A maker of automatic fabric cutters needs an AC servo motor to drive the reciprocating knife of its machine. The knife runs for two shifts a day in cloth dust and lint, and stalls briefly in thick plies. The motor turns a belt pulley directly, so it carries the belt's pull. The cutter's own amplifier feeds it and needs its absolute angle within one turn, by RS-485 on a 5 V supply. Fitters change a motor in the field with a long hex key from behind. The shaft must arrive undamaged.

We take 20,000 a year and review the price every year, expecting 3% off each time. The supplier is a general motor maker with machining, presswork, winding, moulding and assembly shops, and outside sources for castings, forgings, profiles, rubber, electronics, plating and standard parts.

| Need | Target or limit |
|---|---|
| Continuous rating | 750 W, 2.39 N m at 3,000 rpm, in 40 °C air on a black-anodised aluminium plate 250 × 250 × 6 mm |
| Peak torque | 7.17 N m |
| Top speed, light load | 5,000 rpm |
| Amplifier | three-phase, 220 V; 4.5 A continuous, 15 A peak |
| Load at shaft end | 335 N radial, 167.5 N axial |
| Bearing life at that load | 20,000 h at 3,000 rpm |
| Room behind mounting face | 140 mm long; 45 mm from the axis on three sides, 62 mm on the fourth |
| Mass | 3.0 kg |
| Protection | IP54 |
| Mounting plate | 70 mm H7 bore, four M6 threads on a 90 mm circle, 80 mm square seat |
| Pulley | 19 mm bore, 6 mm keyway, M6 end screw; shaft end 35 mm from mounting face |
| Leads | at least 0.6 m, to the cutter's 12-way connector, 4.14 mm pitch |
| Price | €95 delivered; works cost below €65 |

---

**What the knife asks of the motor**

The pulley, mounting plate and amplifier are fixed, so my freedom lies between an 80 mm seat and 140 mm of length. Three cases size the motor: 2.39 N m all day in warm air, 7.17 N m when the knife stalls, and 335 N of belt pull at the very end of the shaft.

Torque first. I take a rotor 41.5 mm across the magnets and 40 mm long. The rated torque then needs a shear at its surface of 2.39 / (2 × π × 0.02075² × 0.040) = 22 kPa, a reasonable load for a small motor cooled only through its housing.

A distributed winding would run smoothly, but its coils cross each other at the ends. Allowing 20 mm of overhang at each end, against the 6.4 mm that a coil round a single tooth needs, the motor grows from 125 to about 152 mm and misses the room. I choose twelve teeth with one coil each, and eight poles. These coils can also be needle-wound straight into the stack, which suits the price.

**Turns between voltage and current**

Each tooth gets 58 turns of 0.69 mm wire, with four coils in series per phase, in star. I estimate 40 V per 1,000 rpm hot and 42.5 V cold, so 5,000 rpm needs up to 212 V of the 220 V. At 70 turns it would need 256 V. Rated torque takes 2.39 / 0.65 = 3.7 A, or 3.9 A with friction and iron loss. The teeth saturate at the peak, which I put at 13 A; at 48 turns that becomes 15.7 A, beyond the amplifier.

The teeth are 5.5 mm wide. The yoke carries half a tooth's flux, and its thinnest place is 3.0 mm against the 2.75 mm that this asks. Laminations are stamped from 0.5 mm electrical steel. Folded PET film, bought as a class F laminate, lines the slots, and two identical PBT mouldings cover the stack's ends. Between its lips the film leaves 1.6 mm for the winding needle, as the coils do. With 2.6 mm the lips would stop short of the tooth tips' edges, and only 0.4 mm of resin would part the turns from bare iron, where a void could put a phase on the frame. The film also stands 0.9 mm out of the stack at each end, and the mouldings cover the tooth tips there. None of this takes room from the turns. A connection board joins the coils without hand-laid links.

**A rotor that cogs less**

Twelve slots and eight poles cog 24 times a turn, every 15°. I split the magnets into two rows offset by half of that, 7.5°. The lamination's key tab sits 3.75° from a pole, so turning half the sheets over gives the second row from the same die.

The sixteen NdFeB magnets are glued between small nibs and wrapped in glass tape to 42 mm, which leaves 0.5 mm to the 43 mm bore. At 5,000 rpm a 6.1 g magnet pulls outward with about 0.0061 × 0.019 × 524² = 32 N; the tape holds it if hot glue lets go, at 8 × 32 N / (2 × π × 0.23 × 19.8 mm²) = 9 MPa, where glass banding bears hundreds. Brass plates close the stack and take balancing putty. Steel ones would short the field at the magnets' ends.

**Belt pull and thrust**

The bearings' centres lie 73.5 mm apart, and the belt acts up to 47 mm ahead of the front one. The front bearing therefore carries 335 × (73.5 + 47) / 73.5 = 549 N and the rear one 214 N. With the thrust and 60 N of preload added, the equivalent load on a 6204 is 0.56 × 549 + 1.9 × 227.5 = 740 N. At 12.8 kN capacity that gives about 29,000 h at 3,000 rpm. A lighter 6004, at 9.4 kN, would last about 11,000 h at the same load, too little.

The 6204 is the fixed bearing. A collar and a circlip hold its inner ring; the flange's shoulder and a screwed steel keeper hold its outer ring. The 6202 behind floats against a wave washer, so shaft and frame can grow by different amounts. Both are bought in a 150 °C motor grade, because I expect them at 105 to 110 °C.

The shaft is C45, turned and milled, hardened at the seal track and ground in one holding. Its circlip groove, 19 mm across, sees 335 N × 40 mm / 673 mm³ = 20 MPa in bending before any notch factor. At peak torque the key presses on the pulley with 755 N over 2.5 × 19 mm, or 16 MPa.

**Getting the heat out**

Copper loss is about 3 × 3.9² × 1.2 Ω = 55 W cold and some 75 W hot. With iron and friction I estimate 110 W, nearly all leaving through frame and flange. The frame is a 6063 extrusion, bored and anodised black. A die-cast can would conduct about half as well and need draft along its bolt channels. A steel tube of the same section would add about 0.5 kg and break the mass limit.

The corners are cut back all the way behind the flange, so a long key reaches the M6 screws. They clear a 10 mm head by 0.3 mm and leave 2.7 mm of frame wall.

The stack is shrunk in with 0.09 mm of interference. When the frame is 90 K warmer, aluminium outgrows steel by 74 × 11 × 10⁻⁶ × 90 = 0.07 mm, and little grip remains. So a set screw keys the stack, and thermally conductive epoxy, cast under vacuum, bonds winding, stack and frame together.

Flange, rear bracket and encoder cover are A380 die castings, machined only where they locate, seal or take screws. At 20,000 a year their dies pay. The same M4 × 14 screw holds both ends of the frame.

**Angle, in lint and at 100 °C**

An optical disc must stay clean, and its light source ages quickly at this heat. I put an 8 mm magnet on the shaft's end and a sensor board 2.2 mm from it: fewer parts and a lower cost. An aluminium hub keeps the magnet 2.5 mm off the steel shaft, and a drawn steel shield keeps stray fields out. The board sits on a moulded carrier that can be centred before its screws are tightened.

**Two leads, one plug**

A lead leaving straight out of the back needs some 20 mm for its bend, which makes 145 mm. Both leads therefore leave at the side, through moulded blocks, and point forward. Each is sealed by a squeezed silicone bush, with a clamp behind it that stops a pull at the block. The power lead has four cores of 0.75 mm²; its earth ends on the frame, where the anodising must be cut away. Phases and encoder signals must share the cutter's plug, so they take opposite ends of it.

**Building and servicing it**

The stator is wound, shrunk into the frame and potted. The rotor enters the flange with its bearings on. The keeper passes over the 42 mm rotor, thanks to its 42.6 mm hole, and is screwed down, and the frame is guided over the rotor. Bracket, encoder and cover follow. Spare wire folded over the shield lets the cover lift before the encoder is unplugged. Key and polyethylene shaft cap go on last.

**Against the brief**

- Continuous rating: to be tested. I estimate 122 °C in the winding and 102 °C at the encoder, whose socket must be approved for 105 °C. That margin is thin. On a bare, unblackened plate the socket and the PBT would run too hot, and the motor would need less load or moving air.
- Peak torque and top speed: to be tested, at an estimated 13 A and 212 V.
- Amplifier current: to be tested, at an estimated 3.9 A continuous.
- Shaft load: met. The 20 MPa nominal, times a notch factor of 5, is 100 MPa against some 250 MPa that C45 endures; the thrust puts 167.5 N / 30.6 mm² = 5.5 MPa on the groove's wall.
- Bearing life: met by calculation, 29,000 h against 20,000 h; grease life is to be tested.
- Room: met. Length is 125.3 of 140 mm over the cover's screw heads, the cable side reaches 54.8 of 62 mm from the axis (60.3 mm with the encoder lead laid flat over the power block), and the other sides 40.2 of 45 mm with the label.
- Mass: about 2.6 kg estimated, to be weighed.
- IP54: to be tested. The lip seal has no spring, and thread-locking compound must seal the tapped holes that open into the frame.
- Mounting plate and pulley: met, with a 70 mm h7 pilot, 6.6 mm holes on 90 mm and an 80 mm flange; a 19 mm h6 shaft, 6 mm key and M6 thread, ending at 35 mm.
- Connector: it fits, but its contacts are rated at 9.5 A, so the short 13 A peaks are to be tested. As they exceed the rating, the contacts' maker must also allow them, or the plug must be rewired, here and in the cutter, so that the three spare ways double the phases.
- Angle signal: absolute within a turn by RS-485 at 5 V, as asked; to be tested with the amplifier.
- Leads: met, about 0.75 m against 0.6 m.
- Shaft undamaged on arrival: not shown. The cap covers it, but a drop test in its packing is needed.
- Price: not costed. The €65 works cost and the yearly 3% must be worked out before release. Needle-wound teeth, one rotor sheet for both rows, the extruded frame, the magnetic encoder and the shared screws and insulators serve it.

There are three more weak spots, which stay open. Round the edges of the slot film, the way from turn to iron is closed only by resin and the wire's enamel, over 0.8 mm at the slot mouths and 1.1 mm at the stack's ends, so voids still matter. Strips to close the slots and cuffs on the film must lengthen it, and aren't in the model yet. A fault there could put a phase on the frame, so every potted stator must pass a high-voltage test between winding and frame. A failed winding means a new frame and stator; the buyer must be asked if that suits. And the M6 screws have no room for ordinary washers, so the torque that the flange bears under bare heads must be worked out.

design.py (build123d, millimetres) builds the pieces and their assembly, and ends with product, the parts list, where each made piece names the folder of its shop programs. Its other words: bodies: what moves as one, the first standing still; joins: how the copies of a body hold; joints: a tree, each at 0 in the pose drawn; loose: taken away before the rest moves; cables: drawn only; order: each copy with the way it comes from, and how far; show: about six seconds of the product at work; stands: false if it is held, hung or bolted down; mounted: what a wall, door or bench holds; part_of: the larger machine; carries: the load of its use; yearly: how many are made in a year; spec: the ratings, loads, sizes and flows of such a product; drives: what moves each axis. Part 1 of 2:

FILE: design.py
"""AC servo motor for the knife drive of a fabric cutter: 80 mm frame, 750 W, 2.39 N m at 3,000 rpm."""

from collections import namedtuple
from math import cos, radians, sin, tan

from build123d import *


# The motor's own axes: z runs rearward along the shaft from the mounting face, +x is the cable side, +y the nameplate side.
# A size that ends in _Z is a station along that axis.

# ---- Housing
SQUARE = 80
FLANGE_T, FLANGE_CORNER = 9, 4
FRAME_L, BRACKET_T, COVER_L = 77, 4.5, 34
CHANNEL, CHANNEL_R = 14, 7  # the corners are cut back for the heads of the mounting bolts
GROOVE_FROM, GROOVE_TO, GROOVE_DEPTH = 12, 19, 3
PILOT_D, PILOT_H, BOLT_CIRCLE, BOLT_HOLE = 70, 3, 90, 6.6  # the usual 80 mm servo flange: pilot h7, for M6 bolts
POCKET_IN, POCKET_OUT, POCKET_RIB = 23.5, 30.5, 5
RIB_SCREW = (22.5, 35.5)  # a screw stands in each of the eight ribs
HEAD_ROOM, FRONT_NOTCH_DEPTH, REAR_NOTCH_DEPTH = 4.2, 5, 4.4
RECESS_R, RECESS_DEPTH = 3.4, 2
FRAME_THREAD, COVER_SCREW_ROOM = 12, 5
DOWEL_AT, DOWEL_D, DOWEL_L, DOWEL_PROUD = (-37, -15), 2, 6, 2.5  # m6 pins in H7 holes clock flange and bracket
FRONT_BORE, SPIGOT_L, SPIGOT_PLAY, SPIGOT_IN = 73, 3, 0.04, 33.6
O_CORD, O_GROOVE_W, O_GROOVE_DEPTH, O_GROOVE_FROM = 1, 1.4, 0.8, 0.7
CAST_STOCK, CAST_FILLET, LEAD_IN = 0.5, 0.7, 0.3
FLANGE_WALL, FRONT_HUB_R, BOSS_R, RIB_T = 3, 26.8, 3.2, 2.2
LIP_BORE, LIP_T = 28, 1.5
RELIEF_D, RELIEF_Z = 39, 3.2  # room for the circlip
BRACKET_WALL, BRACKET_BOSS_H, REAR_HUB_R, SHAFT_HOLE = 3.5, 2, 20.6, 13
COVER_PILOT_D, COVER_PILOT_H, REGISTER_D, REGISTER_H = 68.6, 2, 39.6, 3
COVER_DRAFT, COVER_EDGE = 0.6, 1.5
COVER_IN_R, COVER_WALL, COVER_BAY, COVER_RIB_IN, COVER_IN_DRAFT = 36.2, 2.5, 34, 34.4, 1.6
COVER_GASKET_T, BLOCK_GASKET_T, SQUEEZE = 0.5, 1, 0.2  # the screws' torque squeezes the gaskets by a fifth

FRAME_Z = FLANGE_T
BRACKET_Z = FRAME_Z + FRAME_L
COVER_GASKET_Z = BRACKET_Z + BRACKET_T
COVER_Z = COVER_GASKET_Z + COVER_GASKET_T * (1 - SQUEEZE)

# ---- Bearings and seal
Bearing = namedtuple("Bearing", "bore outside width inner_ring outer_ring ball_d")
FRONT_BEARING, FRONT_BEARING_Z = Bearing(20, 47, 14, 28.6, 29.2, 7.9), 5  # 6204, fixed
REAR_BEARING, REAR_BEARING_Z = Bearing(15, 35, 11, 21.4, 22, 6), 80  # 6202, floating
SEAT_GRIP, FLOAT_PLAY = 0.005, 0.02  # journals k5; the rear outer ring slides in H7
SEAL_OD, SEAL_W, SEAL_GRIP, SEAL_Z = 30, 4, 0.2, LIP_T - PILOT_H  # ISO 6194: the rubber case is oversize
CLIP_T, CLIP_GROOVE_D, CLIP_GROOVE_W = 1.2, 19, 1.3  # DIN 471 for a 20 mm shaft
WAVE_OD, WAVE_ID, WAVE_T, WAVE_H = 34.6, 29, 0.4, 1.7  # 3 high when free: 60 N of preload
KEEPER_OD, KEEPER_ID, KEEPER_T, KEEPER_SCREW_R, KEEPER_THREAD = 63.5, 42.6, 1.5, 27.5, 7.5
KEEPER_Z = FRONT_BEARING_Z + FRONT_BEARING.width
HUB_END_Z = KEEPER_Z - 0.15  # the outer ring stands proud of the flange's hub, so that the keeper nips it
WAVE_Z = REAR_BEARING_Z + REAR_BEARING.width

# ---- Stator: 12 slots, 58 turns of 0.69 wire a tooth, four coils in series a phase, in star
SLOTS, STATOR_OD, STATOR_BORE, SHRINK_FIT = 12, 74, 43, 0.09  # when the hot frame eases the fit, the potting holds the stack
LOCK_Y, LOCK_Z, LOCK_L, LOCK_NOTCH = 9.6, 62, 6, 3.2  # an M3 set screw in a notch behind a tooth clocks the stack and keys it to the frame
STACK_Z, STACK_L, SHEET = 30, 40, 0.5
TOOTH_W, TOOTH_TIP, TOOTH_ROOT, SLOT_MOUTH, SLOT_CORNER = 5.5, 22.6, 32.8, 2, 0.5
PEG_R, PEG_D, PEG_L = 35, 1.6, 1.5
LINER_T, LINER_L, LINER_BEND, LINER_MOUTH = 0.25, 41.8, 0.3, 1.6  # the lips reach past the tooth tips, between turns and iron
INSULATOR_H, INSULATOR_IN, INSULATOR_OUT, INSULATOR_T, SADDLE_H = 7, 34.3, 35.8, 1, 1.5
WIRE_D, COIL_GAP, COIL_BEND, TAIL_RADII = 0.69, 1.6, 0.6, (25.5, 31.5)  # the winding needle runs in the gap between two coils
BOARD_T, RING_OD, RING_ID, RING_PIN_D, TAIL_HOLE = 1.6, 71, 44.5, 1.5, 1
POTTING_RIM_IN, POTTING_RIM_H = 33, 1  # the resin runs round the front insulator's wall to the frame, clear of the keeper
PHASE_PAD_ANGLES, PHASE_HOLE = (-30, 0, 30), 1.45
HALF_SLOT = 180 / SLOTS
SHEETS = round(STACK_L / SHEET)
RING_Z = STACK_Z + STACK_L + INSULATOR_H
COIL_ENDS = (TOOTH_TIP + LINER_T + 0.05, TOOTH_ROOT - LINER_T - 0.05)
COIL_WINDOW = (TOOTH_W + 2 * LINER_T + 0.04, STACK_L + 2 * SADDLE_H + 0.04)
TOOTH_ANGLES = [HALF_SLOT * (2 * k - 1) for k in range(SLOTS)]
THIRDS = (60, 180, 300)
DIAGONALS = (45, 135, 225, 315)

# ---- Rotor: 8 poles in two rows, offset against cogging
POLES, ROW_OFFSET, CORE_R, CORE_BORE = 8, 7.5, 17.25, 24.1
MAGNET_CROWN, MAGNET_EDGE, MAGNET_ARC, GLUE_LINE = 3.5, 2.2, 41, 0.03
MAGNET_L = 19.8  # each row lies against its balance plate, and the gap between the rows takes up the stack's scatter
NIB_W, NIB_H, TAB_W, TAB_KEYWAY_DEPTH = 1, 0.6, 4, 1.5
ROTOR_D, WRAP_L = 42, 44
PLATE_D, PLATE_T, PLATE_BORE, PUTTY_HOLE, PUTTY_R = 41.5, 2.5, 24, 3, 16.4

# ---- Shaft
SHAFT_D, SHAFT_OUT, SHAFT_LEAD_IN = 19, 35, 0.35  # h6
KEY_B, KEY_L, KEY_DEPTH, KEY_FROM_END = 6, 25, 3.5, 2  # DIN 6885 A
KEYWAY_B, KEY_ANGLE = 5.97, 35  # the keyway is P9
END_THREAD, END_THREAD_L = 6, 20
COLLAR_D, CORE_SEAT_D, CORE_SEAT_END_Z, NECK_D = 27, 24.05, 74, 20  # the balance plates go on warm
STUB_D, STUB_END_Z, STUB_FLAT, STUB_FLAT_L = 9.98, 103.5, 0.5, 6.5
CAP_L, CAP_WALL, CAP_Z, CAP_DRAFT, CAP_GRIP = 35, 1.2, -38.5, 0.5, 0.12  # the cap springs open on the shaft's end

# ---- Encoder
HUB_D, HUB_L, HUB_BORE, HUB_BORE_L, HUB_VENT, HUB_POCKET, HUB_POCKET_L, HUB_SCREW_L = 18, 11.5, 10, 7, 4, 8.1, 2, 4
SENSE_MAGNET_D, SENSE_MAGNET_T, SENSE_GAP = 8, 2.5, 2.2  # magnet to board: the chip and 1 mm of air
CARRIER_FOOT_D, CARRIER_FOOT_T, CARRIER_IN, CARRIER_WALL, CARRIER_SCREW_R, POST_L = 63, 2, 20, 1.6, 28, 8
SENSOR_D, SENSOR_SCREW_R, SENSOR_HOLE = 39.4, 16.5, 2.4
SHIELD_IN, SHIELD_T, SHIELD_H, SHIELD_BEND = 22.1, 0.6, 21, 2.4
PLUG_WINDOW, PLUG_WINDOW_R = (11, 7), 1.5
SOCKET_X, SOCKET_SIZE, SOCKET_PITCH = 16, (4, 9.5, 4.25), 1.25  # JST GH, five ways
HUB_Z = STUB_END_Z - HUB_BORE_L
SENSE_MAGNET_Z = HUB_Z + HUB_L - HUB_POCKET_L
CARRIER_Z = COVER_GASKET_Z + COVER_PILOT_H
SENSOR_Z = SENSE_MAGNET_Z + SENSE_MAGNET_T + SENSE_GAP
SOCKET_Z = SENSOR_Z - SOCKET_SIZE[2] / 2

# ---- Cable blocks: x runs rearward, z away from the housing
Block = namedtuple("Block", "station length width height crown_r corner_h wall screw_x screw_y screw_d head_d seat_h lead_d lead_h bush_wall")
POWER = Block(69.5, 30, 38, 14, 14, 7, 2.2, 0, 14.5, 3, 6, 5, 6.5, 5.5, 2)
SIGNAL = Block(113.3, 21, 24, 11.5, 9, 6.5, 1.8, 3.7, 7.5, 2.5, 5.2, 5.2, 5.5, 4.5, 1.6)
BLOCK_CORNER, BLOCK_DRAFT = 2.5, 1.5
BUSH_L, BUSH_EAR, BUSH_EAR_T, BUSH_SQUEEZE, GRIP_L, GRIP_T, GRIP_EAR = 4.2, 1.2, 1.4, 0.35, 2.5, 0.5, 3
LEAD_WINDOW, LEAD_WINDOW_R, LEAD_WINDOW_Z = (9, 5.5), 2.25, 78.75
GROMMET_WALL, GROMMET_L, GROMMET_HEAD, GROMMET_GRIP, GROMMET_BARB = 0.8, 4, (12, 5, 0.8), 0.1, 0.3
SIGNAL_HOLE, SIGNAL_HOLE_X = 9.5, -1.8
EARTH_Y, EARTH_Z, EARTH_TURN, LUG_T, LUG_RISE, EARTH_WASHER_T = -11, 78, 27, 0.8, 25, 0.4
CORE_D, CORE_LAY, CORE_PITCH, CORE_BEND, SIGNAL_CORE_D = 1.9, 1.4, 2.1, 6.3, 0.8
FOLD_OUT, FOLD_BACK, FOLD_TO, FOLD_R = 26, 31.5, -12, 2.5  # spare length of the encoder's cores, folded over the shield

# ---- Labels
NAMEPLATE, NAMEPLATE_Z, LABEL_T = (28.5, 19.5), 108, 0.15
WARNING_SIDE, WARNING_X, WARNING_Z = 16, -6.5, 52

# ---- Plug and leads, placed from the floor
PLUG_PITCH, PLUG_WAYS, PLUG_BODY, SILO, SILO_L = 4.14, (4, 3), (18.2, 14, 14), 3.6, 10  # Mini-Universal MATE-N-LOK
PLUG_AT, PLUG_HEADING, PLUG_ACROSS = (-76, -2, 43), (-0.25, -0.94, 0.22), (0.9, -0.15, 0.4)
SLEEVE_AT, SLEEVE_HEADING, SLEEVE_L = (-79, 14, 34), (-0.14, -0.99, 0.05), 30
MARKER_ENDS = (-71, 30, 42), (-77, 54, 47.5)
BAND_AT, BAND_W, BAND_T, BAND_CROSSING = (-67, 38, 39), 1.3, 1.1, (-5, 0, 4)  # three turns, each at its own slant
BAND_CORNERS = [(15, 2.5), (8.5, 10), (3.5, 15), (-6.3, 5), (-12.4, -6.7), (4, -14), (10.5, -12)]  # the strands that it bears on
POWER_HANK = [
    (-48.5, 43.5, 40.5), (-59, 31.5, 45), (-70, 18.5, 57), (-76.5, 6.5, 64.5), (-80.5, -10.5, 70.5), (-76, -27, 68.5),
    (-66.5, -34.5, 58), (-57.5, -30.5, 45.5), (-55, -14, 36.5), (-59, 3.5, 33.5), (-60.5, 22, 31), (-62.5, 37.5, 33.5),
    (-69.5, 51, 39.5), (-74.5, 69.5, 47.5), (-71.5, 86.5, 47), (-69.5, 102, 40), (-62.5, 112, 27), (-54.5, 109, 14),
    (-49.5, 96.5, 6.5), (-51, 75.5, 8.5), (-55.5, 61.5, 14.5), (-61, 48.5, 22), (-64.5, 29.5, 26), (-69.5, 14, 25.5),
    (-75.5, -5, 24.5), (-71, -21, 24.5), (-60.5, -33.5, 32), (-50, -33.5, 45), (-44.5, -24, 55), (-45.5, -10, 58),
    (-54.5, 6.5, 50.5), (-66.5, 19.5, 42), *MARKER_ENDS, (-81.5, 69.5, 47.5), (-81, 87, 46), (-76, 102, 38),
    (-68, 106, 26), (-61, 99, 14.5), (-58.5, 85.5, 10), (-63, 70, 14.5), (-73.5, 56.5, 28.5),
]
ENCODER_HANK = [
    (-48.5, 92.5, 40.5), (-66, 79.5, 45), (-68, 60, 50.5), (-63, 42.5, 52.5), (-66, 26, 62.5), (-68, 12, 72),
    (-65.5, -4, 73), (-58.5, -15.5, 62), (-51, -12.5, 48), (-48.5, 1.5, 39), (-51, 21.5, 37), (-56, 36.5, 36),
    (-62, 56, 36), (-65, 71.5, 36), (-65, 87.5, 37.5), (-62, 107, 40.5), (-58.5, 122.5, 35), (-53, 129, 21),
    (-47.5, 122, 8.5), (-44.5, 106.5, 4), (-43.5, 86.5, 4.5), (-45.5, 70.5, 6), (-49, 56.5, 13.5), (-56, 41.5, 25.5),
    (-54.5, 26, 27.5), (-47, 8, 21.5), (-40.5, -6.5, 24), (-31.5, -13, 35), (-29.5, -14.5, 53), (-38, -8.5, 64.5),
    (-51.5, 5, 63.5), (-56, 19.5, 56), (-57.5, 34.5, 51), (-61.5, 53, 44), (-69, 65.5, 43), (-74, 87.5, 39.5),
    (-66.5, 97, 28), (-56.5, 90.5, 16.5), (-54, 74.5, 14.5), (-68.5, 53.5, 30),
]

CLEARANCE = {2.5: 2.9, 3: 3.4, 4: 4.5}
TAP_DRILL = {2.5: 2.05, 3: 2.5, 4: 3.3, 6: 5}
PITCH = {2.5: 0.45, 3: 0.5, 4: 0.7, 6: 1}
UP = (Align.CENTER, Align.CENTER, Align.MIN)
DOWN = (Align.CENTER, Align.CENTER, Align.MAX)


def polar(radius, angle):
    return radius * cos(radians(angle)), radius * sin(radians(angle))


def quartered(x, y):
    """A point and its three copies, each a quarter turn on."""
    return [(x, y), (-y, x), (-x, -y), (y, -x)]


FRAME_SCREWS = quartered(*RIB_SCREW)
COVER_SCREWS = quartered(-RIB_SCREW[0], RIB_SCREW[1])
BOLTS = [polar(BOLT_CIRCLE / 2, a) for a in DIAGONALS]
KEEPER_SCREWS = [polar(KEEPER_SCREW_R, a) for a in DIAGONALS]
CARRIER_SCREWS = [polar(CARRIER_SCREW_R, a) for a in THIRDS]
SENSOR_SCREWS = [polar(SENSOR_SCREW_R, a) for a in THIRDS]


# ---------------------------------------------------------------- Sketches that several pieces share


def section(*points, rounded=()):
    """Half a section through the z axis, from (radius, z) corners, to revolve; the rounded corners get a casting's fillet."""
    with BuildSketch() as half:
        with BuildLine():
            Polyline(*points, close=True)
        make_face()
        if rounded:
            fillet([v for v in half.vertices() if any((Vector(v) - Vector(p)).length < 0.01 for p in rounded)], CAST_FILLET)
    return Plane.XZ * half.sketch


def drilling(d, depth, thread=0, thread_l=0):
    """The solid of a blind hole that runs toward -z from z = 0, with its drill point and its thread."""
    mouth = [(thread / 2, 0), (thread / 2, -thread_l), (d / 2, -thread_l)] if thread else [(d / 2, 0)]
    with BuildPart() as hole:
        revolve(section((0, 0), *mouth, (d / 2, -depth), (0, -depth - d / 2 * tan(radians(20)))), Axis.Z)
    return hole.part


def housing_outline(edge, grooved=False):
    """The square with four corner channels that frame, bracket, gasket and cover share."""
    half = SQUARE / 2
    with BuildSketch() as outline:
        Rectangle(SQUARE, SQUARE)
        with GridLocations(SQUARE, SQUARE, 2, 2):
            RectangleRounded(2 * CHANNEL, 2 * CHANNEL, CHANNEL_R, mode=Mode.SUBTRACT)
        fillet([v for v in outline.vertices() if max(abs(v.X), abs(v.Y)) > half - 0.01], edge)
        if grooved:
            floor = half - GROOVE_DEPTH
            for sx, sy in ((1, 1), (-1, 1), (1, -1), (-1, -1)):
                corners = (GROOVE_FROM, half), (GROOVE_TO - 1.5, floor), (GROOVE_TO, floor), (GROOVE_TO, half)
                Polygon(*[(sx * x, sy * y) for x, y in corners][:: sx * sy], align=None, mode=Mode.SUBTRACT)
            fillet([v for v in outline.vertices() if abs(abs(v.X) - GROOVE_TO) < 0.01], 0.6)
    return outline.sketch


def rib_notches(radius, hand):
    """Four corners cut out of the ribs, round the frame screws (hand 1) or the cover screws (hand -1)."""
    side = 20
    with BuildSketch() as notches:
        with PolarLocations(0, 4):
            with Locations((hand * (RIB_SCREW[0] - radius + side / 2), RIB_SCREW[1] - radius + side / 2)):
                RectangleRounded(side, side, radius)
    return notches.sketch


def spigot_profile(bore):
    """(radius, height) from the seating face up a spigot, with its O-ring groove and lead-in."""
    r, root = (bore - SPIGOT_PLAY) / 2, bore / 2 - O_GROOVE_DEPTH
    groove_to = O_GROOVE_FROM + O_GROOVE_W
    return [(r, 0), (r, O_GROOVE_FROM), (root, O_GROOVE_FROM), (root, groove_to), (r, groove_to), (r, SPIGOT_L - LEAD_IN), (r - LEAD_IN, SPIGOT_L)]


def ribs_and_bosses(angles, boss_at, rib_from):
    """Screw bosses, and the ribs that tie them to hub and spigot, as two sketches."""
    with BuildSketch() as bosses:
        with Locations(*[polar(boss_at, a) for a in angles]):
            Circle(BOSS_R)
    with BuildSketch() as ribs:
        with Locations(*[Rot(0, 0, a) * Pos(rib_from, 0) for a in angles]):
            Rectangle(SPIGOT_IN + 1 - rib_from, RIB_T, align=(Align.MIN, Align.CENTER))
    return bosses.sketch, ribs.sketch


# ---------------------------------------------------------------- Housing


def face_pockets():
    with BuildSketch(Plane.XY) as pockets:
        Circle(POCKET_OUT)
        Circle(POCKET_IN, mode=Mode.SUBTRACT)
        for angle in (45, 135):
            Rectangle(SQUARE, POCKET_RIB, rotation=angle, mode=Mode.SUBTRACT)
        fillet(pockets.vertices(), 2)
    return Pos(0, 0, -PILOT_H) * pockets.sketch


def front_notches():
    """Room for the four frame screws' heads, open to the flange's edge and flared toward its middle."""
    (x, y), r, out = RIB_SCREW, HEAD_ROOM, 8
    with BuildSketch() as notch:
        with BuildLine():
            arc = CenterArc((x, y), r, 0, -135)
            flare = arc @ 1 + Vector(-1, 1) * (y + out - (arc @ 1).Y)
            Polyline(arc @ 1, flare, (x + r, y + out), arc @ 0)
        make_face()
    with BuildSketch() as notches:
        with PolarLocations(0, 4):
            add(notch.sketch)
    return Pos(0, 0, FRONT_NOTCH_DEPTH) * notches.sketch


def front_flange_casting():
    s, seat = CAST_STOCK, FRONT_BEARING.outside / 2
    back, ring_top, hub_top = FLANGE_T + s, FLANGE_T + SPIGOT_L + s, HUB_END_Z + s
    bosses, ribs = ribs_and_bosses(DIAGONALS, KEEPER_SCREW_R, FRONT_HUB_R - 1)
    with BuildPart() as casting:
        with BuildSketch(Plane.XY.offset(back)):
            RectangleRounded(SQUARE, SQUARE, FLANGE_CORNER)
        extrude(amount=-back - s, taper=1)
        pilot = (PILOT_D / 2 + 0.4, -PILOT_H), (PILOT_D / 2 + 0.6, -s), (PILOT_D / 2 + 2, -s)
        revolve(section((0, -PILOT_H), *pilot, (PILOT_D / 2 + 2, 0), (0, 0), rounded=pilot[1:2]), Axis.Z)
        spigot = (FRONT_BORE / 2 + 2, back), (FRONT_BORE / 2 + 0.6, back), (FRONT_BORE / 2 + 0.4, ring_top)
        revolve(section((0, FLANGE_T), (FRONT_BORE / 2 + 2, FLANGE_T), *spigot, (0, ring_top), rounded=spigot[1:2]), Axis.Z)
        revolve(section((0, FLANGE_WALL), (SPIGOT_IN - 0.5, FLANGE_WALL), (SPIGOT_IN, ring_top), (0, ring_top)), Axis.Z, mode=Mode.SUBTRACT)
        revolve(section((0, FLANGE_WALL), (FRONT_HUB_R + 0.5, FLANGE_WALL), (FRONT_HUB_R, hub_top), (0, hub_top)), Axis.Z)  # bearing hub
        fillet([e for e in casting.edges().filter_by(GeomType.CIRCLE) if abs(e.center().Z - FLANGE_WALL) < 0.01], 1.2)
        extrude(Pos(0, 0, hub_top) * bosses, amount=-(hub_top - FLANGE_WALL), taper=-1.5)
        extrude(Pos(0, 0, FLANGE_T) * ribs, amount=-(FLANGE_T - FLANGE_WALL), taper=-3)
        core = [(LIP_BORE / 2 - 0.7, -PILOT_H), (LIP_BORE / 2 - 0.5, SEAL_Z + s), (SEAL_OD / 2 - 0.7, SEAL_Z + s), (SEAL_OD / 2 - 0.4, RELIEF_Z + s),
                (RELIEF_D / 2 - 0.6, RELIEF_Z + s), (RELIEF_D / 2 - 0.4, FRONT_BEARING_Z + s), (seat - 0.8, FRONT_BEARING_Z + s), (seat - 0.25, hub_top)]
        revolve(section((0, -PILOT_H), *core, (0, hub_top), rounded=core[2:-1:2]), Axis.Z, mode=Mode.SUBTRACT)
        extrude(face_pockets(), amount=PILOT_H, dir=(0, 0, 1), taper=6, mode=Mode.SUBTRACT)
        fillet([e for e in casting.edges() if abs(e.center().Z) < 0.01 and e.bounding_box().size.Z < 0.01], 0.8)
        extrude(front_notches(), amount=FRONT_NOTCH_DEPTH + s, dir=(0, 0, -1), taper=-2, mode=Mode.SUBTRACT)
        with Locations(*[(x, y, -s) for x, y in BOLTS]):
            Cone(BOLT_HOLE / 2 - 0.75, BOLT_HOLE / 2 - 0.25, back + s, align=UP, mode=Mode.SUBTRACT)
    return casting.part


def front_bore_profile():
    """(radius, z) through the flange from the rear: bearing seat, circlip room, seal seat and lip."""
    seat, seal = FRONT_BEARING.outside / 2, SEAL_OD / 2
    return [(seat + 0.5, HUB_END_Z), (seat, HUB_END_Z - 0.5), (seat, FRONT_BEARING_Z), (RELIEF_D / 2, FRONT_BEARING_Z), (RELIEF_D / 2, RELIEF_Z),
            (seal + LEAD_IN, RELIEF_Z), (seal, RELIEF_Z - 0.7), (seal, SEAL_Z), (LIP_BORE / 2, SEAL_Z), (LIP_BORE / 2, -PILOT_H)]


def make_front_flange():
    far, pilot = SQUARE, (PILOT_D - 0.015) / 2
    spigot = [(r, FLANGE_T + h) for r, h in spigot_profile(FRONT_BORE)]
    with BuildPart() as flange:
        add(front_flange_casting())
        revolve(section((far, 0), (pilot, 0), (pilot, LEAD_IN - PILOT_H), (pilot - LEAD_IN, -PILOT_H), (far, -PILOT_H)), Axis.Z, mode=Mode.SUBTRACT)
        revolve(section((far, FLANGE_T), *spigot, (SPIGOT_IN - 0.6, spigot[-1][1]), (SPIGOT_IN - 0.6, HUB_END_Z), (far, HUB_END_Z)), Axis.Z, mode=Mode.SUBTRACT)
        revolve(section((0, far), (far, far), (far, HUB_END_Z), *front_bore_profile(), (0, -PILOT_H)), Axis.Z, mode=Mode.SUBTRACT)
        with Locations(*BOLTS):
            Hole(BOLT_HOLE / 2, FLANGE_T + 1)
        with Locations(*FRAME_SCREWS):
            Hole(CLEARANCE[4] / 2, FLANGE_T + 1)
        with Locations(*[(x, y, HUB_END_Z) for x, y in KEEPER_SCREWS]):
            add(drilling(TAP_DRILL[3], KEEPER_THREAD + 2, 3, KEEPER_THREAD), mode=Mode.SUBTRACT)
        with Locations((*DOWEL_AT, FLANGE_T)):
            add(drilling(DOWEL_D + 0.1, DOWEL_PROUD + 0.5), mode=Mode.SUBTRACT)
    return flange.part


def frame_side_threads():
    """(y, z) of the M3 threads in the frame's cable side: two for the power block, one for the earth, one for the stator's lock."""
    return [(side * POWER.screw_y, POWER.station - FRAME_Z) for side in (1, -1)] + [(EARTH_Y, EARTH_Z - FRAME_Z), (LOCK_Y, LOCK_Z - FRAME_Z)]


def frame_outline():
    return housing_outline(0.8, grooved=True)


def make_frame():
    front, rear, step = FRONT_BORE / 2, STATOR_OD / 2, STACK_Z - FRAME_Z
    with BuildPart() as frame:
        extrude(frame_outline(), amount=FRAME_L)
        bore = (front + LEAD_IN, 0), (front, LEAD_IN), (front, step), (rear, step), (rear, FRAME_L - LEAD_IN), (rear + LEAD_IN, FRAME_L)
        revolve(section((0, 0), *bore, (0, FRAME_L)), Axis.Z, mode=Mode.SUBTRACT)
        for z, turn in ((0, 180), (FRAME_L, 0)):
            with Locations(*[Location((x, y, z), (turn, 0, 0)) for x, y in FRAME_SCREWS]):
                add(drilling(TAP_DRILL[4], FRAME_THREAD + 2.5, 4, FRAME_THREAD), mode=Mode.SUBTRACT)
            with Locations(Location((*DOWEL_AT, z), (turn, 0, 0))):
                add(drilling(DOWEL_D, DOWEL_L - DOWEL_PROUD + 1.5), mode=Mode.SUBTRACT)
        with Locations(*[(x, y, FRAME_L) for x, y in COVER_SCREWS]):
            add(drilling(TAP_DRILL[4], COVER_SCREW_ROOM), mode=Mode.SUBTRACT)
        with BuildSketch(Plane.YZ.offset(SQUARE / 2)):
            with Locations((0, LEAD_WINDOW_Z - FRAME_Z)):
                RectangleRounded(*LEAD_WINDOW, LEAD_WINDOW_R)
            with Locations(*frame_side_threads()):
                Circle(3 / 2)
        extrude(amount=-10, mode=Mode.SUBTRACT)
    return frame.part


def rear_bracket_casting():
    s, seat = CAST_STOCK, (REAR_BEARING.outside + FLOAT_PLAY) / 2
    step = BRACKET_T + COVER_PILOT_H
    floor, hub_end, ring_end = step - BRACKET_WALL, REAR_BEARING_Z - BRACKET_Z - s, -SPIGOT_L - s
    seat_floor, top = WAVE_Z + WAVE_H - BRACKET_Z - s, step + REGISTER_H + s
    bosses, ribs = ribs_and_bosses(THIRDS, CARRIER_SCREW_R, REAR_HUB_R - 1)
    with BuildPart() as casting:
        extrude(Pos(0, 0, -s) * housing_outline(1.2), amount=BRACKET_T + 2 * s, taper=1.5)
        rear = (COVER_PILOT_D / 2 + 0.6, BRACKET_T + s), (COVER_PILOT_D / 2 + 0.4, step + s), (REGISTER_D / 2 + 0.6, step + s), (REGISTER_D / 2 + 0.4, top)
        revolve(section((0, 0), (COVER_PILOT_D / 2 + 2, 0), (COVER_PILOT_D / 2 + 2, BRACKET_T + s), *rear, (0, top), rounded=rear[::2]), Axis.Z)
        spigot = (STATOR_OD / 2 + 2, -s), (STATOR_OD / 2 + 0.6, -s), (STATOR_OD / 2 + 0.4, ring_end)
        revolve(section((0, 0), (STATOR_OD / 2 + 2, 0), *spigot, (0, ring_end), rounded=spigot[1:2]), Axis.Z)
        revolve(section((0, floor), (SPIGOT_IN - 0.4, floor), (SPIGOT_IN, ring_end), (0, ring_end)), Axis.Z, mode=Mode.SUBTRACT)
        revolve(section((0, floor), (REAR_HUB_R + 0.4, floor), (REAR_HUB_R, hub_end), (0, hub_end)), Axis.Z)  # bearing hub
        fillet([e for e in casting.edges().filter_by(GeomType.CIRCLE) if abs(e.center().Z - floor) < 0.01], 1.2)
        extrude(Pos(0, 0, -BRACKET_BOSS_H) * bosses, amount=floor + BRACKET_BOSS_H, taper=-3)
        extrude(Pos(0, 0, -1) * ribs, amount=floor + 1, taper=-3)
        core = (seat - 0.25, hub_end), (seat - 0.8, seat_floor), (SHAFT_HOLE / 2 - 0.4, seat_floor), (SHAFT_HOLE / 2 - 0.7, top)
        revolve(section((0, hub_end), *core, (0, top), rounded=core[1:2]), Axis.Z, mode=Mode.SUBTRACT)
    return casting.part


def rear_bore_profile():
    """(radius, z) through the bracket from the front: the floating bearing's seat, then the shaft's hole."""
    seat, mouth, floor = (REAR_BEARING.outside + FLOAT_PLAY) / 2, REAR_BEARING_Z - BRACKET_Z, WAVE_Z + WAVE_H - BRACKET_Z
    return [(seat + 0.5, mouth), (seat, mouth + 0.5), (seat, floor), (SHAFT_HOLE / 2, floor), (SHAFT_HOLE / 2, BRACKET_T + COVER_PILOT_H + REGISTER_H + 1)]


def bracket_rear_profile():
    """(radius, z) down the bracket's rear side: the carrier's register and seat, the cover's pilot and gasket face."""
    step, register, pilot = BRACKET_T + COVER_PILOT_H, REGISTER_D / 2, COVER_PILOT_D / 2
    top = step + REGISTER_H
    return [(register - LEAD_IN, top), (register, top - LEAD_IN), (register, step), (pilot - LEAD_IN, step), (pilot, step - LEAD_IN), (pilot, BRACKET_T)]


def make_rear_bracket():
    far, bore, rear = SQUARE, rear_bore_profile(), bracket_rear_profile()
    spigot = [(r, -h) for r, h in spigot_profile(STATOR_OD)]
    with BuildPart() as bracket:
        add(rear_bracket_casting())
        revolve(section((far, 0), *spigot, (SPIGOT_IN - 0.6, -SPIGOT_L), (SPIGOT_IN - 0.6, -far), (far, -far)), Axis.Z, mode=Mode.SUBTRACT)
        revolve(section((0, -far), (far, -far), (far, bore[0][1]), *bore, (0, bore[-1][1])), Axis.Z, mode=Mode.SUBTRACT)
        revolve(section((0, rear[0][1]), *rear, (far, BRACKET_T), (far, far), (0, far)), Axis.Z, mode=Mode.SUBTRACT)
        with Locations(*FRAME_SCREWS):
            Hole(CLEARANCE[4] / 2, BRACKET_T + 1)
        with Locations(*COVER_SCREWS, *CARRIER_SCREWS):
            Hole(3 / 2, BRACKET_T + COVER_PILOT_H + 1)
        with Locations(Location((*DOWEL_AT, 0), (180, 0, 0))):
            add(drilling(DOWEL_D + 0.1, DOWEL_PROUD + 0.5), mode=Mode.SUBTRACT)
    return bracket.part


def cover_side(turn=0):
    """The middle of one of the cover's drafted sides at its rim: x runs rearward, z outward."""
    lean = radians(COVER_DRAFT)
    side = Plane((SQUARE / 2 - CAST_STOCK * tan(lean), 0, 0), x_dir=(-sin(lean), 0, cos(lean)), z_dir=(cos(lean), 0, sin(lean)))
    return Rot(0, 0, turn) * side.location


SIGNAL_SEAT = cover_side() * Pos(SIGNAL.station - COVER_Z, 0)


def cover_envelope():
    """The cover's outside, solid."""
    with BuildPart() as envelope:
        extrude(Pos(0, 0, -CAST_STOCK) * housing_outline(1.8), amount=COVER_L + CAST_STOCK, taper=COVER_DRAFT)
        fillet(envelope.faces().sort_by(Axis.Z)[-1].edges(), COVER_EDGE - 0.3)
        extrude(Pos(0, 0, COVER_L - RECESS_DEPTH) * rib_notches(RECESS_R, -1), amount=RECESS_DEPTH + 1, taper=-3, mode=Mode.SUBTRACT)
    return envelope.part


def cover_plan(inset):
    # The cover's inside: a round with three bays, and four ribs that centre it on the bracket
    with BuildSketch() as plan:
        Circle(COVER_IN_R - inset)
        with Locations(*[Rot(0, 0, a) for a in (90, 180, 270)]):
            Rectangle(SQUARE / 2 - COVER_WALL - inset, COVER_BAY - 2 * inset, align=(Align.MIN, Align.CENTER))
        with PolarLocations(COVER_RIB_IN + 4, 4, start_angle=45):
            Circle(4 + inset, mode=Mode.SUBTRACT)
        fillet([v for v in plan.vertices() if abs(v.Y) > 1], 2)
    return plan.sketch


def cover_room():
    depth = COVER_L - COVER_WALL
    with BuildPart() as room:
        loft([Pos(0, 0, -CAST_STOCK) * cover_plan(0), Pos(0, 0, depth) * cover_plan(depth * tan(radians(COVER_IN_DRAFT)))], ruled=True)
        fillet(room.faces().sort_by(Axis.Z)[-1].edges(), 1)
    return room.part


def cover_screw_core():
    """The tapered pin that cores a cover screw's hole; the drill opens its narrow end."""
    with BuildPart() as pin:
        revolve(section((0, -CAST_STOCK), (2.4, -CAST_STOCK), (1.55, COVER_L - RECESS_DEPTH), (0, COVER_L - RECESS_DEPTH)), Axis.Z)
    return pin.part


def encoder_cover_casting():
    with BuildPart() as casting:
        add(cover_envelope())
        add(cover_room(), mode=Mode.SUBTRACT)
        extrude(Pos(0, 0, REAR_NOTCH_DEPTH) * rib_notches(HEAD_ROOM, 1), amount=-REAR_NOTCH_DEPTH - 1, taper=-2, mode=Mode.SUBTRACT)
        with Locations(*[(x, y, REAR_NOTCH_DEPTH) for x, y in quartered(RIB_SCREW[0] - 1, RIB_SCREW[1] - 0.7)]):
            Cone(2.7, 1.9, COVER_L - REAR_NOTCH_DEPTH - COVER_WALL - 1, align=UP, mode=Mode.SUBTRACT)  # the ribs are cored
        with Locations(*COVER_SCREWS):
            add(cover_screw_core(), mode=Mode.SUBTRACT)
    return casting.part


def make_encoder_cover():
    with BuildPart() as cover:
        add(encoder_cover_casting())
        split(bisect_by=Plane.XY)
        with Locations(*COVER_SCREWS):
            Hole(CLEARANCE[3] / 2, COVER_L)
        with BuildSketch(Plane(SIGNAL_SEAT)):
            with Locations((SIGNAL_HOLE_X, 0)):
                Circle(SIGNAL_HOLE / 2)
            with Locations(*block_screws(SIGNAL)):
                Circle(SIGNAL.screw_d / 2)
        extrude(amount=8, both=True, mode=Mode.SUBTRACT)
    return cover.part


def cover_gasket_outline():
    with BuildSketch() as gasket:
        add(housing_outline(1.2))
        add(rib_notches(HEAD_ROOM, 1), mode=Mode.SUBTRACT)
        with PolarLocations(0, 4):
            with Locations((-RIB_SCREW[0] - 3, RIB_SCREW[1])):
                SlotCenterToCenter(6, CLEARANCE[3], mode=Mode.SUBTRACT)
        Circle(COVER_PILOT_D / 2 + 0.1, mode=Mode.SUBTRACT)
    return gasket.sketch


def make_cover_gasket():
    with BuildPart() as gasket:
        extrude(cover_gasket_outline(), amount=COVER_GASKET_T)
    return gasket.part


def make_bearing_keeper():
    with BuildPart() as keeper:
        with BuildSketch():
            Circle(KEEPER_OD / 2)
            Circle(KEEPER_ID / 2, mode=Mode.SUBTRACT)
            with Locations(*KEEPER_SCREWS):
                Circle(CLEARANCE[3] / 2, mode=Mode.SUBTRACT)
        extrude(amount=KEEPER_T)
    return keeper.part


def make_nameplate():
    with BuildPart() as label:
        with BuildSketch():
            RectangleRounded(*NAMEPLATE, 1.5)
        extrude(amount=LABEL_T)
    return label.part


def make_warning_label():
    with BuildPart() as label:
        with BuildSketch() as triangle:
            RegularPolygon(WARNING_SIDE / 2 / cos(radians(30)), 3)
            fillet(triangle.vertices(), 0.5)
        extrude(amount=LABEL_T)
    return label.part


# ---------------------------------------------------------------- Stator


def slot_corners(inset=0, mouth=SLOT_MOUTH):
    """A slot on +x, from one side of its mouth round to the other, inset from the iron by so much."""
    s, c = sin(radians(HALF_SLOT)), cos(radians(HALF_SLOT))
    tip, root, flank = TOOTH_TIP + inset, TOOTH_ROOT - inset, TOOTH_W / 2 + inset
    side = [(u * c + v * s, u * s - v * c) for u, v in ((tip, (tip * s - mouth / 2) / c), (tip, flank), (root, flank))]
    return side + [(root / c, 0)] + [(x, -y) for x, y in side[::-1]]


def slot_outline():
    inside = STATOR_BORE / 2 - 1
    with BuildSketch() as slot:
        Polygon(*[(inside, SLOT_MOUTH / 2), *slot_corners(), (inside, -SLOT_MOUTH / 2)][::-1], align=None)
        fillet(slot.vertices(), SLOT_CORNER)
    return slot.sketch


def make_stator_lamination():
    with BuildPart() as lamination:
        with BuildSketch():
            Circle((STATOR_OD + SHRINK_FIT) / 2)
            Circle(STATOR_BORE / 2, mode=Mode.SUBTRACT)
            with PolarLocations(0, SLOTS):
                add(slot_outline(), mode=Mode.SUBTRACT)
            with Locations(*[polar(PEG_R, a) for a in DIAGONALS]):
                Circle(PEG_D / 2 + 0.05, mode=Mode.SUBTRACT)
            with Locations((SQUARE / 2, LOCK_Y)):
                RectangleRounded(2 * LOCK_L, LOCK_NOTCH, 0.3, mode=Mode.SUBTRACT)
        extrude(amount=SHEET)
    return lamination.part


def make_slot_liner():
    with BuildPart() as liner:
        with BuildSketch() as fold:
            outside, inside = slot_corners(0, LINER_MOUTH), slot_corners(LINER_T, LINER_MOUTH + 2 * LINER_T * sin(radians(HALF_SLOT)))
            Polygon(*(outside + inside[::-1])[::-1], align=None)
            for corners, radius in ((inside, LINER_BEND), (outside, LINER_BEND + LINER_T)):
                fillet([v for v in fold.vertices() if any((Vector(v) - Vector(c)).length < 0.01 for c in corners[1:-1])], radius)
        extrude(amount=LINER_L)
    return liner.part


def make_end_insulator():
    pin_r = (INSULATOR_IN + INSULATOR_OUT) / 2
    with BuildPart() as tooth:
        with BuildSketch(Plane.YZ.offset(TOOTH_TIP - 0.5)) as saddle:
            Rectangle(TOOTH_W, SADDLE_H, align=(Align.CENTER, Align.MIN))
            fillet(saddle.vertices().group_by(Axis.Y)[-1], COIL_BEND)
        extrude(amount=INSULATOR_IN - TOOTH_TIP + 1)
        with BuildSketch():
            with Locations((TOOTH_TIP, 0)):
                RectangleRounded(INSULATOR_T, 9.8, 0.3, align=(Align.MAX, Align.CENTER))
        extrude(amount=5, taper=0.75)  # keeps the turns off the rotor
    with BuildPart() as insulator:
        with BuildSketch():
            Circle(INSULATOR_OUT)
            RegularPolygon(TOOTH_ROOT, SLOTS, major_radius=False, mode=Mode.SUBTRACT)
        extrude(amount=INSULATOR_T)
        revolve(section((INSULATOR_IN, 0), (INSULATOR_OUT, 0), (INSULATOR_OUT, INSULATOR_T), (INSULATOR_OUT - 0.1, INSULATOR_H), (INSULATOR_IN + 0.1, INSULATOR_H)), Axis.Z)
        with Locations(*[Rot(0, 0, a) for a in TOOTH_ANGLES]):
            add(tooth.part)
        with Locations(*[polar(PEG_R, a) for a in DIAGONALS]):
            Cone(PEG_D / 2 - 0.15, PEG_D / 2 - 0.05, PEG_L, align=DOWN)
        with Locations(*[(*polar(pin_r, a), INSULATOR_H) for a in THIRDS]):
            Cone(RING_PIN_D / 2 - 0.15, RING_PIN_D / 2 - 0.25, BOARD_T, align=UP)
    return insulator.part


def coil_envelope():
    """One tooth's winding, solid, about the middle of the stack, with its two tails rising to the connection board."""
    width, length = COIL_WINDOW
    with BuildPart() as envelope:
        for u in COIL_ENDS:
            build = u * tan(radians(HALF_SLOT)) - COIL_GAP / 2 - width / 2
            with BuildSketch(Plane.YZ.offset(u)):
                RectangleRounded(width + 2 * build, length + 2 * build, COIL_BEND + build)
        loft(ruled=True)
        with Locations(*[(r, 0, length / 2 + 1) for r in TAIL_RADII]):
            Cylinder(WIRE_D / 2, INSULATOR_H + BOARD_T - SADDLE_H - 0.6, align=UP)
    return envelope.part


def make_coil():
    with BuildPart() as coil:
        add(coil_envelope())
        with BuildSketch(Plane.YZ):
            RectangleRounded(*COIL_WINDOW, COIL_BEND)
        extrude(amount=STATOR_OD, mode=Mode.SUBTRACT)
    return coil.part


def make_stator_potting():
    """Cast round a mandrel in the bore: it fills the slots, covers the end turns up to the connection board, and bonds to the frame."""
    # The resin between the turns and in gaps under 0.1 is left out
    bore, wall, front, rear = STATOR_BORE / 2, (INSULATOR_IN + INSULATOR_OUT) / 2, STACK_Z - INSULATOR_H, STACK_Z + STACK_L
    rim, middle = front - POTTING_RIM_H, STACK_Z + STACK_L / 2
    lip, floor = (TOOTH_TIP * sin(radians(HALF_SLOT)) - LINER_MOUTH / 2) / cos(radians(HALF_SLOT)), TOOTH_ROOT * tan(radians(HALF_SLOT))
    with BuildPart() as lined_coil:
        add(coil_envelope())
        for start, end, half in ((TOOTH_TIP - 0.05, COIL_ENDS[0], lip), (COIL_ENDS[1], TOOTH_ROOT + 0.05, floor + 0.1)):
            with Locations(((start + end) / 2, 0)):
                Box(end - start, 2 * half, LINER_L)
    with BuildPart() as resin:
        revolve(section((bore, front), (POTTING_RIM_IN, front), (POTTING_RIM_IN, rim), (FRONT_BORE / 2, rim), (FRONT_BORE / 2, STACK_Z), (bore, STACK_Z)), Axis.Z)
        revolve(section((bore, rear), (wall, rear), (wall, RING_Z), (bore, RING_Z)), Axis.Z)
        with Locations(Location((0, 0, STACK_Z), (180, 0, 0)), (0, 0, rear)):
            add(make_end_insulator(), mode=Mode.SUBTRACT)
        with BuildSketch(Plane.XY.offset(STACK_Z)):
            with PolarLocations(0, SLOTS):
                add(slot_outline())
            Circle(bore, mode=Mode.SUBTRACT)
        extrude(amount=STACK_L)
        with Locations(*[Location((0, 0, middle), a) for a in TOOTH_ANGLES]):
            add(lined_coil.part, mode=Mode.SUBTRACT)
    return resin.part


def connection_board_outline():
    with BuildSketch() as ring:
        Circle(RING_OD / 2)
        with Locations(*[Rot(0, 0, a) * Pos((INSULATOR_IN + INSULATOR_OUT) / 2 + 1, 0) for a in THIRDS]):
            SlotCenterToCenter(2, RING_PIN_D, mode=Mode.SUBTRACT)
        Circle(RING_ID / 2, mode=Mode.SUBTRACT)
    return ring.sketch


def make_connection_board():
    with BuildPart() as board:
        extrude(connection_board_outline(), amount=BOARD_T)
        with Locations(*[polar(r, a) for r in TAIL_RADII for a in TOOTH_ANGLES]):
            Hole(TAIL_HOLE / 2)
        with Locations(*[polar(TAIL_RADII[0], a) for a in PHASE_PAD_ANGLES]):
            Hole(PHASE_HOLE / 2)
    return board.part


# ---------------------------------------------------------------- Rotor


def shaft_steps():
    """(diameter, from, to) of the shaft's lengths, from the output end."""
    plate_z = STACK_Z - PLATE_T
    return [(SHAFT_D - 0.006, -SHAFT_OUT, -PILOT_H), (FRONT_BEARING.bore + SEAT_GRIP, -PILOT_H, KEEPER_Z), (COLLAR_D, KEEPER_Z, plate_z),
            (CORE_SEAT_D, plate_z, CORE_SEAT_END_Z), (NECK_D, CORE_SEAT_END_Z, REAR_BEARING_Z),
            (REAR_BEARING.bore + SEAT_GRIP, REAR_BEARING_Z, WAVE_Z), (STUB_D, WAVE_Z, STUB_END_Z)]


def shaft_profile():
    """(radius, z) along the shaft; each step has a lead-in on the side from which its part goes on."""
    points, c = [], SHAFT_LEAD_IN
    for d, start, end in shaft_steps():
        points += [(d / 2 - c, start), (d / 2, start + c)] if d == COLLAR_D or start < KEEPER_Z else [(d / 2, start)]
        points += [(d / 2, end - c), (d / 2 - c, end)] if end > KEEPER_Z else [(d / 2, end)]
    return points


KEY_Z = KEY_FROM_END + KEY_L / 2 - SHAFT_OUT
TAB_KEYWAY_Z = STACK_Z - PLATE_T + 0.3


def make_shaft():
    tab_floor = PLATE_BORE / 2 - TAB_KEYWAY_DEPTH
    with BuildPart() as shaft:
        revolve(section((0, -SHAFT_OUT), *shaft_profile(), (0, STUB_END_Z)), Axis.Z)
        with Locations((0, 0, FRONT_BEARING_Z)):
            add(tube(COLLAR_D, CLIP_GROOVE_D, CLIP_GROOVE_W).moved(Pos(0, 0, -CLIP_GROOVE_W)), mode=Mode.SUBTRACT)
        with Locations(Location((0, 0, -SHAFT_OUT), (180, 0, 0))):
            add(drilling(TAP_DRILL[END_THREAD], END_THREAD_L + 3, END_THREAD, END_THREAD_L), mode=Mode.SUBTRACT)
        with BuildSketch(Plane.YZ.offset(SHAFT_D / 2 - KEY_DEPTH)):
            with Locations((0, KEY_Z)):
                SlotOverall(KEY_L, KEYWAY_B, rotation=90)
        with BuildSketch(Plane.YZ.offset(tab_floor)):  # for the laminations' tabs
            with Locations((0, TAB_KEYWAY_Z)):
                SlotOverall(STACK_L + 10, TAB_W, rotation=90, align=(Align.MIN, Align.CENTER))
        with BuildSketch(Plane.YZ.offset(STUB_D / 2 - STUB_FLAT)):  # for the encoder hub's set screw
            with Locations((0, STUB_END_Z)):
                Rectangle(STUB_D, 2 * STUB_FLAT_L)
        extrude(amount=COLLAR_D / 2, mode=Mode.SUBTRACT)
    return shaft.part


def rotor_lamination_outline():
    """The tab lies half the rows' offset from a pole, so that turning a lamination over gives the second row."""
    with BuildSketch() as lamination:
        Circle(CORE_R)
        with PolarLocations(CORE_R, POLES, start_angle=ROW_OFFSET / 2 + 180 / POLES):
            RectangleRounded(2 * NIB_H, NIB_W, 0.3)
        Circle(CORE_BORE / 2, mode=Mode.SUBTRACT)
        with Locations((PLATE_BORE / 2 - TAB_KEYWAY_DEPTH + 0.2, 0)):
            RectangleRounded(3, TAB_W - 0.06, 0.3, align=(Align.MIN, Align.CENTER))
    return lamination.sketch


def make_rotor_lamination():
    with BuildPart() as lamination:
        extrude(rotor_lamination_outline(), amount=SHEET)
    return lamination.part


def make_rotor_magnet():
    """A loaf whose crown is more sharply curved than its seat, for a sinusoidal field."""
    seat, half = CORE_R + GLUE_LINE, MAGNET_ARC / 2
    with BuildPart() as magnet:
        with BuildSketch():
            with BuildLine():
                under = ThreePointArc(polar(seat, -half), (seat, 0), polar(seat, half))
                over = ThreePointArc(polar(CORE_R + MAGNET_EDGE, -half), (CORE_R + MAGNET_CROWN, 0), polar(CORE_R + MAGNET_EDGE, half))
                Line(under @ 0, over @ 0)
                Line(under @ 1, over @ 1)
            make_face()
        extrude(amount=MAGNET_L, dir=(0, 0, 1))
    return magnet.part


def make_magnet_wrap():
    return tube(ROTOR_D, PLATE_D + 0.04, WRAP_L)


def make_balance_plate():
    with BuildPart() as plate:
        with BuildSketch():
            Circle(PLATE_D / 2)
            Circle(PLATE_BORE / 2, mode=Mode.SUBTRACT)
            with PolarLocations(PUTTY_R, POLES):
                Circle(PUTTY_HOLE / 2, mode=Mode.SUBTRACT)
        extrude(amount=PLATE_T)
    return plate.part


def cap_outline(wall):
    radius = SHAFT_D / 2 - CAP_GRIP + wall
    with BuildSketch() as outline:
        Circle(radius)
        RectangleRounded(SHAFT_D / 2 + KEY_B - KEY_DEPTH + wall, KEY_B + 2 * wall, 0.3 + wall, align=(Align.MIN, Align.CENTER))
        fillet([v for v in outline.vertices() if abs(Vector(v).length - radius) < 0.01 and v.X > 0], 1.6 - wall)
    return outline.sketch


def cap_envelope():
    with BuildPart() as envelope:
        extrude(cap_outline(CAP_WALL), amount=CAP_L, taper=-CAP_DRAFT)
        fillet(envelope.faces().sort_by(Axis.Z)[0].edges(), 0.9)
        Cone(3.2, 2.8, 0.3, align=UP, mode=Mode.SUBTRACT)  # dimple
    return envelope.part


def make_shaft_cap():
    with BuildPart() as cap:
        add(cap_envelope())
        extrude(Pos(0, 0, CAP_WALL + 0.2) * cap_outline(0), amount=CAP_L, taper=-CAP_DRAFT, mode=Mode.SUBTRACT)
    return cap.part


# ---------------------------------------------------------------- Encoder


def make_encoder_hub():
    r, bore, pocket, c = HUB_D / 2, HUB_BORE / 2, HUB_POCKET / 2, LEAD_IN
    with BuildPart() as hub:
        revolve(section((bore + c, 0), (r - c, 0), (r, c), (r, HUB_L - c), (r - c, HUB_L), (pocket, HUB_L), (pocket, HUB_L - HUB_POCKET_L),
                        (HUB_VENT / 2, HUB_L - HUB_POCKET_L), (HUB_VENT / 2, HUB_BORE_L), (bore, HUB_BORE_L), (bore, c)), Axis.Z)
        with BuildSketch(Plane.YZ):
            with Locations((0, HUB_BORE_L / 2)):
                Circle(3 / 2)
        extrude(amount=HUB_D, mode=Mode.SUBTRACT)
    return hub.part


CARRIER_SEAT = SENSOR_Z - CARRIER_Z

def make_encoder_carrier():
    top, posts = CARRIER_SEAT + BOARD_T, CARRIER_SEAT - POST_L
    out = CARRIER_IN + CARRIER_WALL
    with BuildPart() as carrier:
        revolve(section((CARRIER_IN, 0), (CARRIER_FOOT_D / 2, 0), (CARRIER_FOOT_D / 2 - 0.05, CARRIER_FOOT_T), (out + 0.1, CARRIER_FOOT_T),
                        (out - 0.2, top), (CARRIER_IN, top), (CARRIER_IN - 0.15, posts)), Axis.Z)
        with BuildSketch(Plane.XY.offset(posts)):
            with Locations(*[Rot(0, 0, a) * Pos(SENSOR_SCREW_R + 3, 0) for a in THIRDS]):
                SlotCenterToCenter(6, 4.8)
            Circle(CARRIER_IN + 0.8, mode=Mode.INTERSECT)
        extrude(amount=POST_L, taper=1)
        with Locations(*[(x, y, CARRIER_SEAT) for x, y in SENSOR_SCREWS]):
            Cone(0.82, 0.88, POST_L - 1.2, align=DOWN, mode=Mode.SUBTRACT)
        with Locations(*CARRIER_SCREWS):
            Hole(CLEARANCE[3] / 2, CARRIER_FOOT_T + 0.5)
        with BuildSketch(Plane.XY.offset(CARRIER_SEAT - PLUG_WINDOW[1] + 1)):  # notch for the plug
            with Locations((CARRIER_IN, 0)):
                Rectangle(8, PLUG_WINDOW[0])
        extrude(amount=10, taper=-3, mode=Mode.SUBTRACT)
    return carrier.part


def make_encoder_board():
    with BuildPart() as board:
        Cylinder(SENSOR_D / 2, BOARD_T, align=UP)
        with Locations(*SENSOR_SCREWS):
            Hole(SENSOR_HOLE / 2)
    return board.part


def shield_form(offset, reach, floor):
    """All that lies under the shield's inner face (offset 0) or its outer face (offset SHIELD_T), down to floor."""
    r, top = SHIELD_IN + offset, SHIELD_H + offset
    with BuildPart() as form:
        with BuildSketch(Plane.XZ) as half:
            Polygon((0, floor), (reach, floor), (reach, offset), (r, offset), (r, top), (0, top), align=None)
            low, high = [v for v in half.vertices().sort_by(Axis.Y) if abs(v.X - r) < 0.01]
            fillet(high, SHIELD_BEND + offset)
            fillet([v for v in half.vertices() if (Vector(v) - Vector(low)).length < 0.01], SHIELD_BEND + SHIELD_T - offset)
        revolve(axis=Axis.Z)
    return form.part


SHIELD_Z = CARRIER_Z + CARRIER_FOOT_T


def make_encoder_shield():
    with BuildPart() as shield:
        add(shield_form(SHIELD_T, CARRIER_FOOT_D / 2, -1))
        add(shield_form(0, CARRIER_FOOT_D, -2), mode=Mode.SUBTRACT)
        with Locations(*CARRIER_SCREWS):
            Hole(CLEARANCE[3] / 2, 2)
        with BuildSketch(Plane.YZ):
            with Locations((0, SOCKET_Z - SHIELD_Z)):
                RectangleRounded(*PLUG_WINDOW, PLUG_WINDOW_R)
        extrude(amount=CARRIER_FOOT_D, mode=Mode.SUBTRACT)
    return shield.part


# ---------------------------------------------------------------- Cable exits


def block_screws(b):
    return [(b.screw_x, b.screw_y), (b.screw_x, -b.screw_y)]


def block_form(b, inset):
    """A drafted box under a cone with a flat crown: the block's outside, or with an inset the room in it."""
    corner = Vector(b.length / 2, b.width / 2).length
    with BuildPart() as form:
        with BuildSketch():
            RectangleRounded(b.length - 2 * inset, b.width - 2 * inset, max(BLOCK_CORNER - inset, 1))
        extrude(amount=b.height + 1, taper=BLOCK_DRAFT)
        drop = 1.2 * inset
        revolve(section((0, 0), (corner, 0), (corner, b.corner_h - drop), (b.crown_r - 0.4 * inset, b.height - inset), (0, b.height - inset)), Axis.Z, mode=Mode.INTERSECT)
    return form.part


def block_envelope(b):
    with BuildPart() as envelope:
        add(block_form(b, 0))
        with Locations(*[(x, y, b.seat_h) for x, y in block_screws(b)]):
            Cone(b.head_d / 2, b.head_d / 2 + 0.2, b.height, align=UP, mode=Mode.SUBTRACT)
    return envelope.part


def bush_outline(b, more):
    """An arch round the lead, standing on the gasket and widening toward it."""
    r = b.lead_d / 2 + b.bush_wall + more
    with BuildSketch() as arch:
        with BuildLine():
            top = CenterArc((0, b.lead_h), r, 4, 172)
            foot = (top @ 0).X + (top @ 0).Y * tan(radians(4))
            Polyline(top @ 1, (-foot, 0), (foot, 0), top @ 0)
        make_face()
    return arch.sketch


def cable_block(b):
    with BuildPart() as room:
        add(block_form(b, b.wall))
        with BuildSketch():
            with Locations(*[(x, y + 2 * y / abs(y)) for x, y in block_screws(b)]):
                SlotCenterToCenter(4, b.head_d + 2.6, rotation=90)
        extrude(amount=b.height, taper=-1, mode=Mode.SUBTRACT)
    with BuildPart() as block:
        add(block_envelope(b))
        add(room.part, mode=Mode.SUBTRACT)
        extrude(Plane.YZ.offset(-b.length / 2) * bush_outline(b, -BUSH_SQUEEZE), amount=b.wall + 0.5, dir=(1, 0, 0), mode=Mode.SUBTRACT)
        with Locations(*block_screws(b)):
            Cone(CLEARANCE[b.screw_d] / 2 + 0.1, CLEARANCE[b.screw_d] / 2, b.seat_h, align=UP, mode=Mode.SUBTRACT)
    return block.part


def cable_bush(b):
    """Bore along z. Two ears behind the block's wall keep it from being pulled out."""
    with BuildPart() as bush:
        extrude(bush_outline(b, 0), amount=BUSH_L, dir=(0, 0, 1))
        with BuildSketch(Plane.XY.offset(BUSH_L)):
            Rectangle(b.lead_d + 2 * (b.bush_wall + BUSH_EAR), b.lead_h + 1, align=(Align.CENTER, Align.MIN))
        extrude(amount=-BUSH_EAR_T)
        with Locations((0, b.lead_h)):
            Hole(b.lead_d / 2, BUSH_L)
    return bush.part


def power_gasket_outline():
    web = 3.2
    with BuildSketch() as opening:
        with Locations((0.6, 0)):
            Rectangle(POWER.length - 2 * web - 1.2, POWER.width - 2 * web)
        with Locations(*[(x, y + 2 * y / abs(y)) for x, y in block_screws(POWER)]):
            SlotCenterToCenter(4, CLEARANCE[3] + 2 * web, rotation=90, mode=Mode.SUBTRACT)
        fillet([v for v in opening.vertices() if abs(v.Y) > POWER.screw_y], 1)
    with BuildSketch() as gasket:
        RectangleRounded(POWER.length, POWER.width, BLOCK_CORNER)
        add(opening.sketch, mode=Mode.SUBTRACT)
        with Locations(*block_screws(POWER)):
            Circle(3.2 / 2, mode=Mode.SUBTRACT)
    return gasket.sketch


def signal_gasket_outline():
    with BuildSketch() as gasket:
        RectangleRounded(SIGNAL.length, SIGNAL.width, BLOCK_CORNER)
        with Locations((SIGNAL_HOLE_X, 0)):
            Circle(SIGNAL_HOLE / 2, mode=Mode.SUBTRACT)
        with Locations(*block_screws(SIGNAL)):
            Circle(3 / 2, mode=Mode.SUBTRACT)
    return gasket.sketch


def make_power_block():
    return cable_block(POWER)


def make_encoder_block():
    return cable_block(SIGNAL)


def make_power_bush():
    return cable_bush(POWER)


def make_encoder_bush():
    return cable_bush(SIGNAL)


def make_lead_grommet():
    """Lines the frame's window round the phase cores; its ears lie on the frame, and a barb catches inside."""
    with BuildPart() as grommet:
        with BuildSketch():
            RectangleRounded(*(v + 2 * GROMMET_GRIP for v in LEAD_WINDOW), LEAD_WINDOW_R + GROMMET_GRIP)
        extrude(amount=-GROMMET_L, taper=1)
        with BuildSketch(Plane.XY.offset(0.7 - GROMMET_L)):
            RectangleRounded(*(v + 2 * GROMMET_BARB for v in LEAD_WINDOW), LEAD_WINDOW_R + GROMMET_BARB)
        extrude(amount=-0.7, taper=15)
        with BuildSketch():
            RectangleRounded(*GROMMET_HEAD[:2], 1.5)
        extrude(amount=GROMMET_HEAD[2])
        with BuildSketch(Plane.XY.offset(-GROMMET_L)):
            RectangleRounded(*(v - 2 * GROMMET_WALL for v in LEAD_WINDOW), LEAD_WINDOW_R - GROMMET_WALL)
        extrude(amount=GROMMET_L + GROMMET_HEAD[2], taper=1, mode=Mode.SUBTRACT)
    return grommet.part


def make_power_gasket():
    with BuildPart() as gasket:
        extrude(power_gasket_outline(), amount=BLOCK_GASKET_T)
    return gasket.part


def make_encoder_gasket():
    with BuildPart() as gasket:
        extrude(signal_gasket_outline(), amount=BLOCK_GASKET_T)
    return gasket.part


# ---------------------------------------------------------------- Bought parts


def tube(outside, inside, length):
    with BuildPart() as ring:
        with BuildSketch():
            Circle(outside / 2)
            Circle(inside / 2, mode=Mode.SUBTRACT)
        extrude(amount=length)
    return ring.part
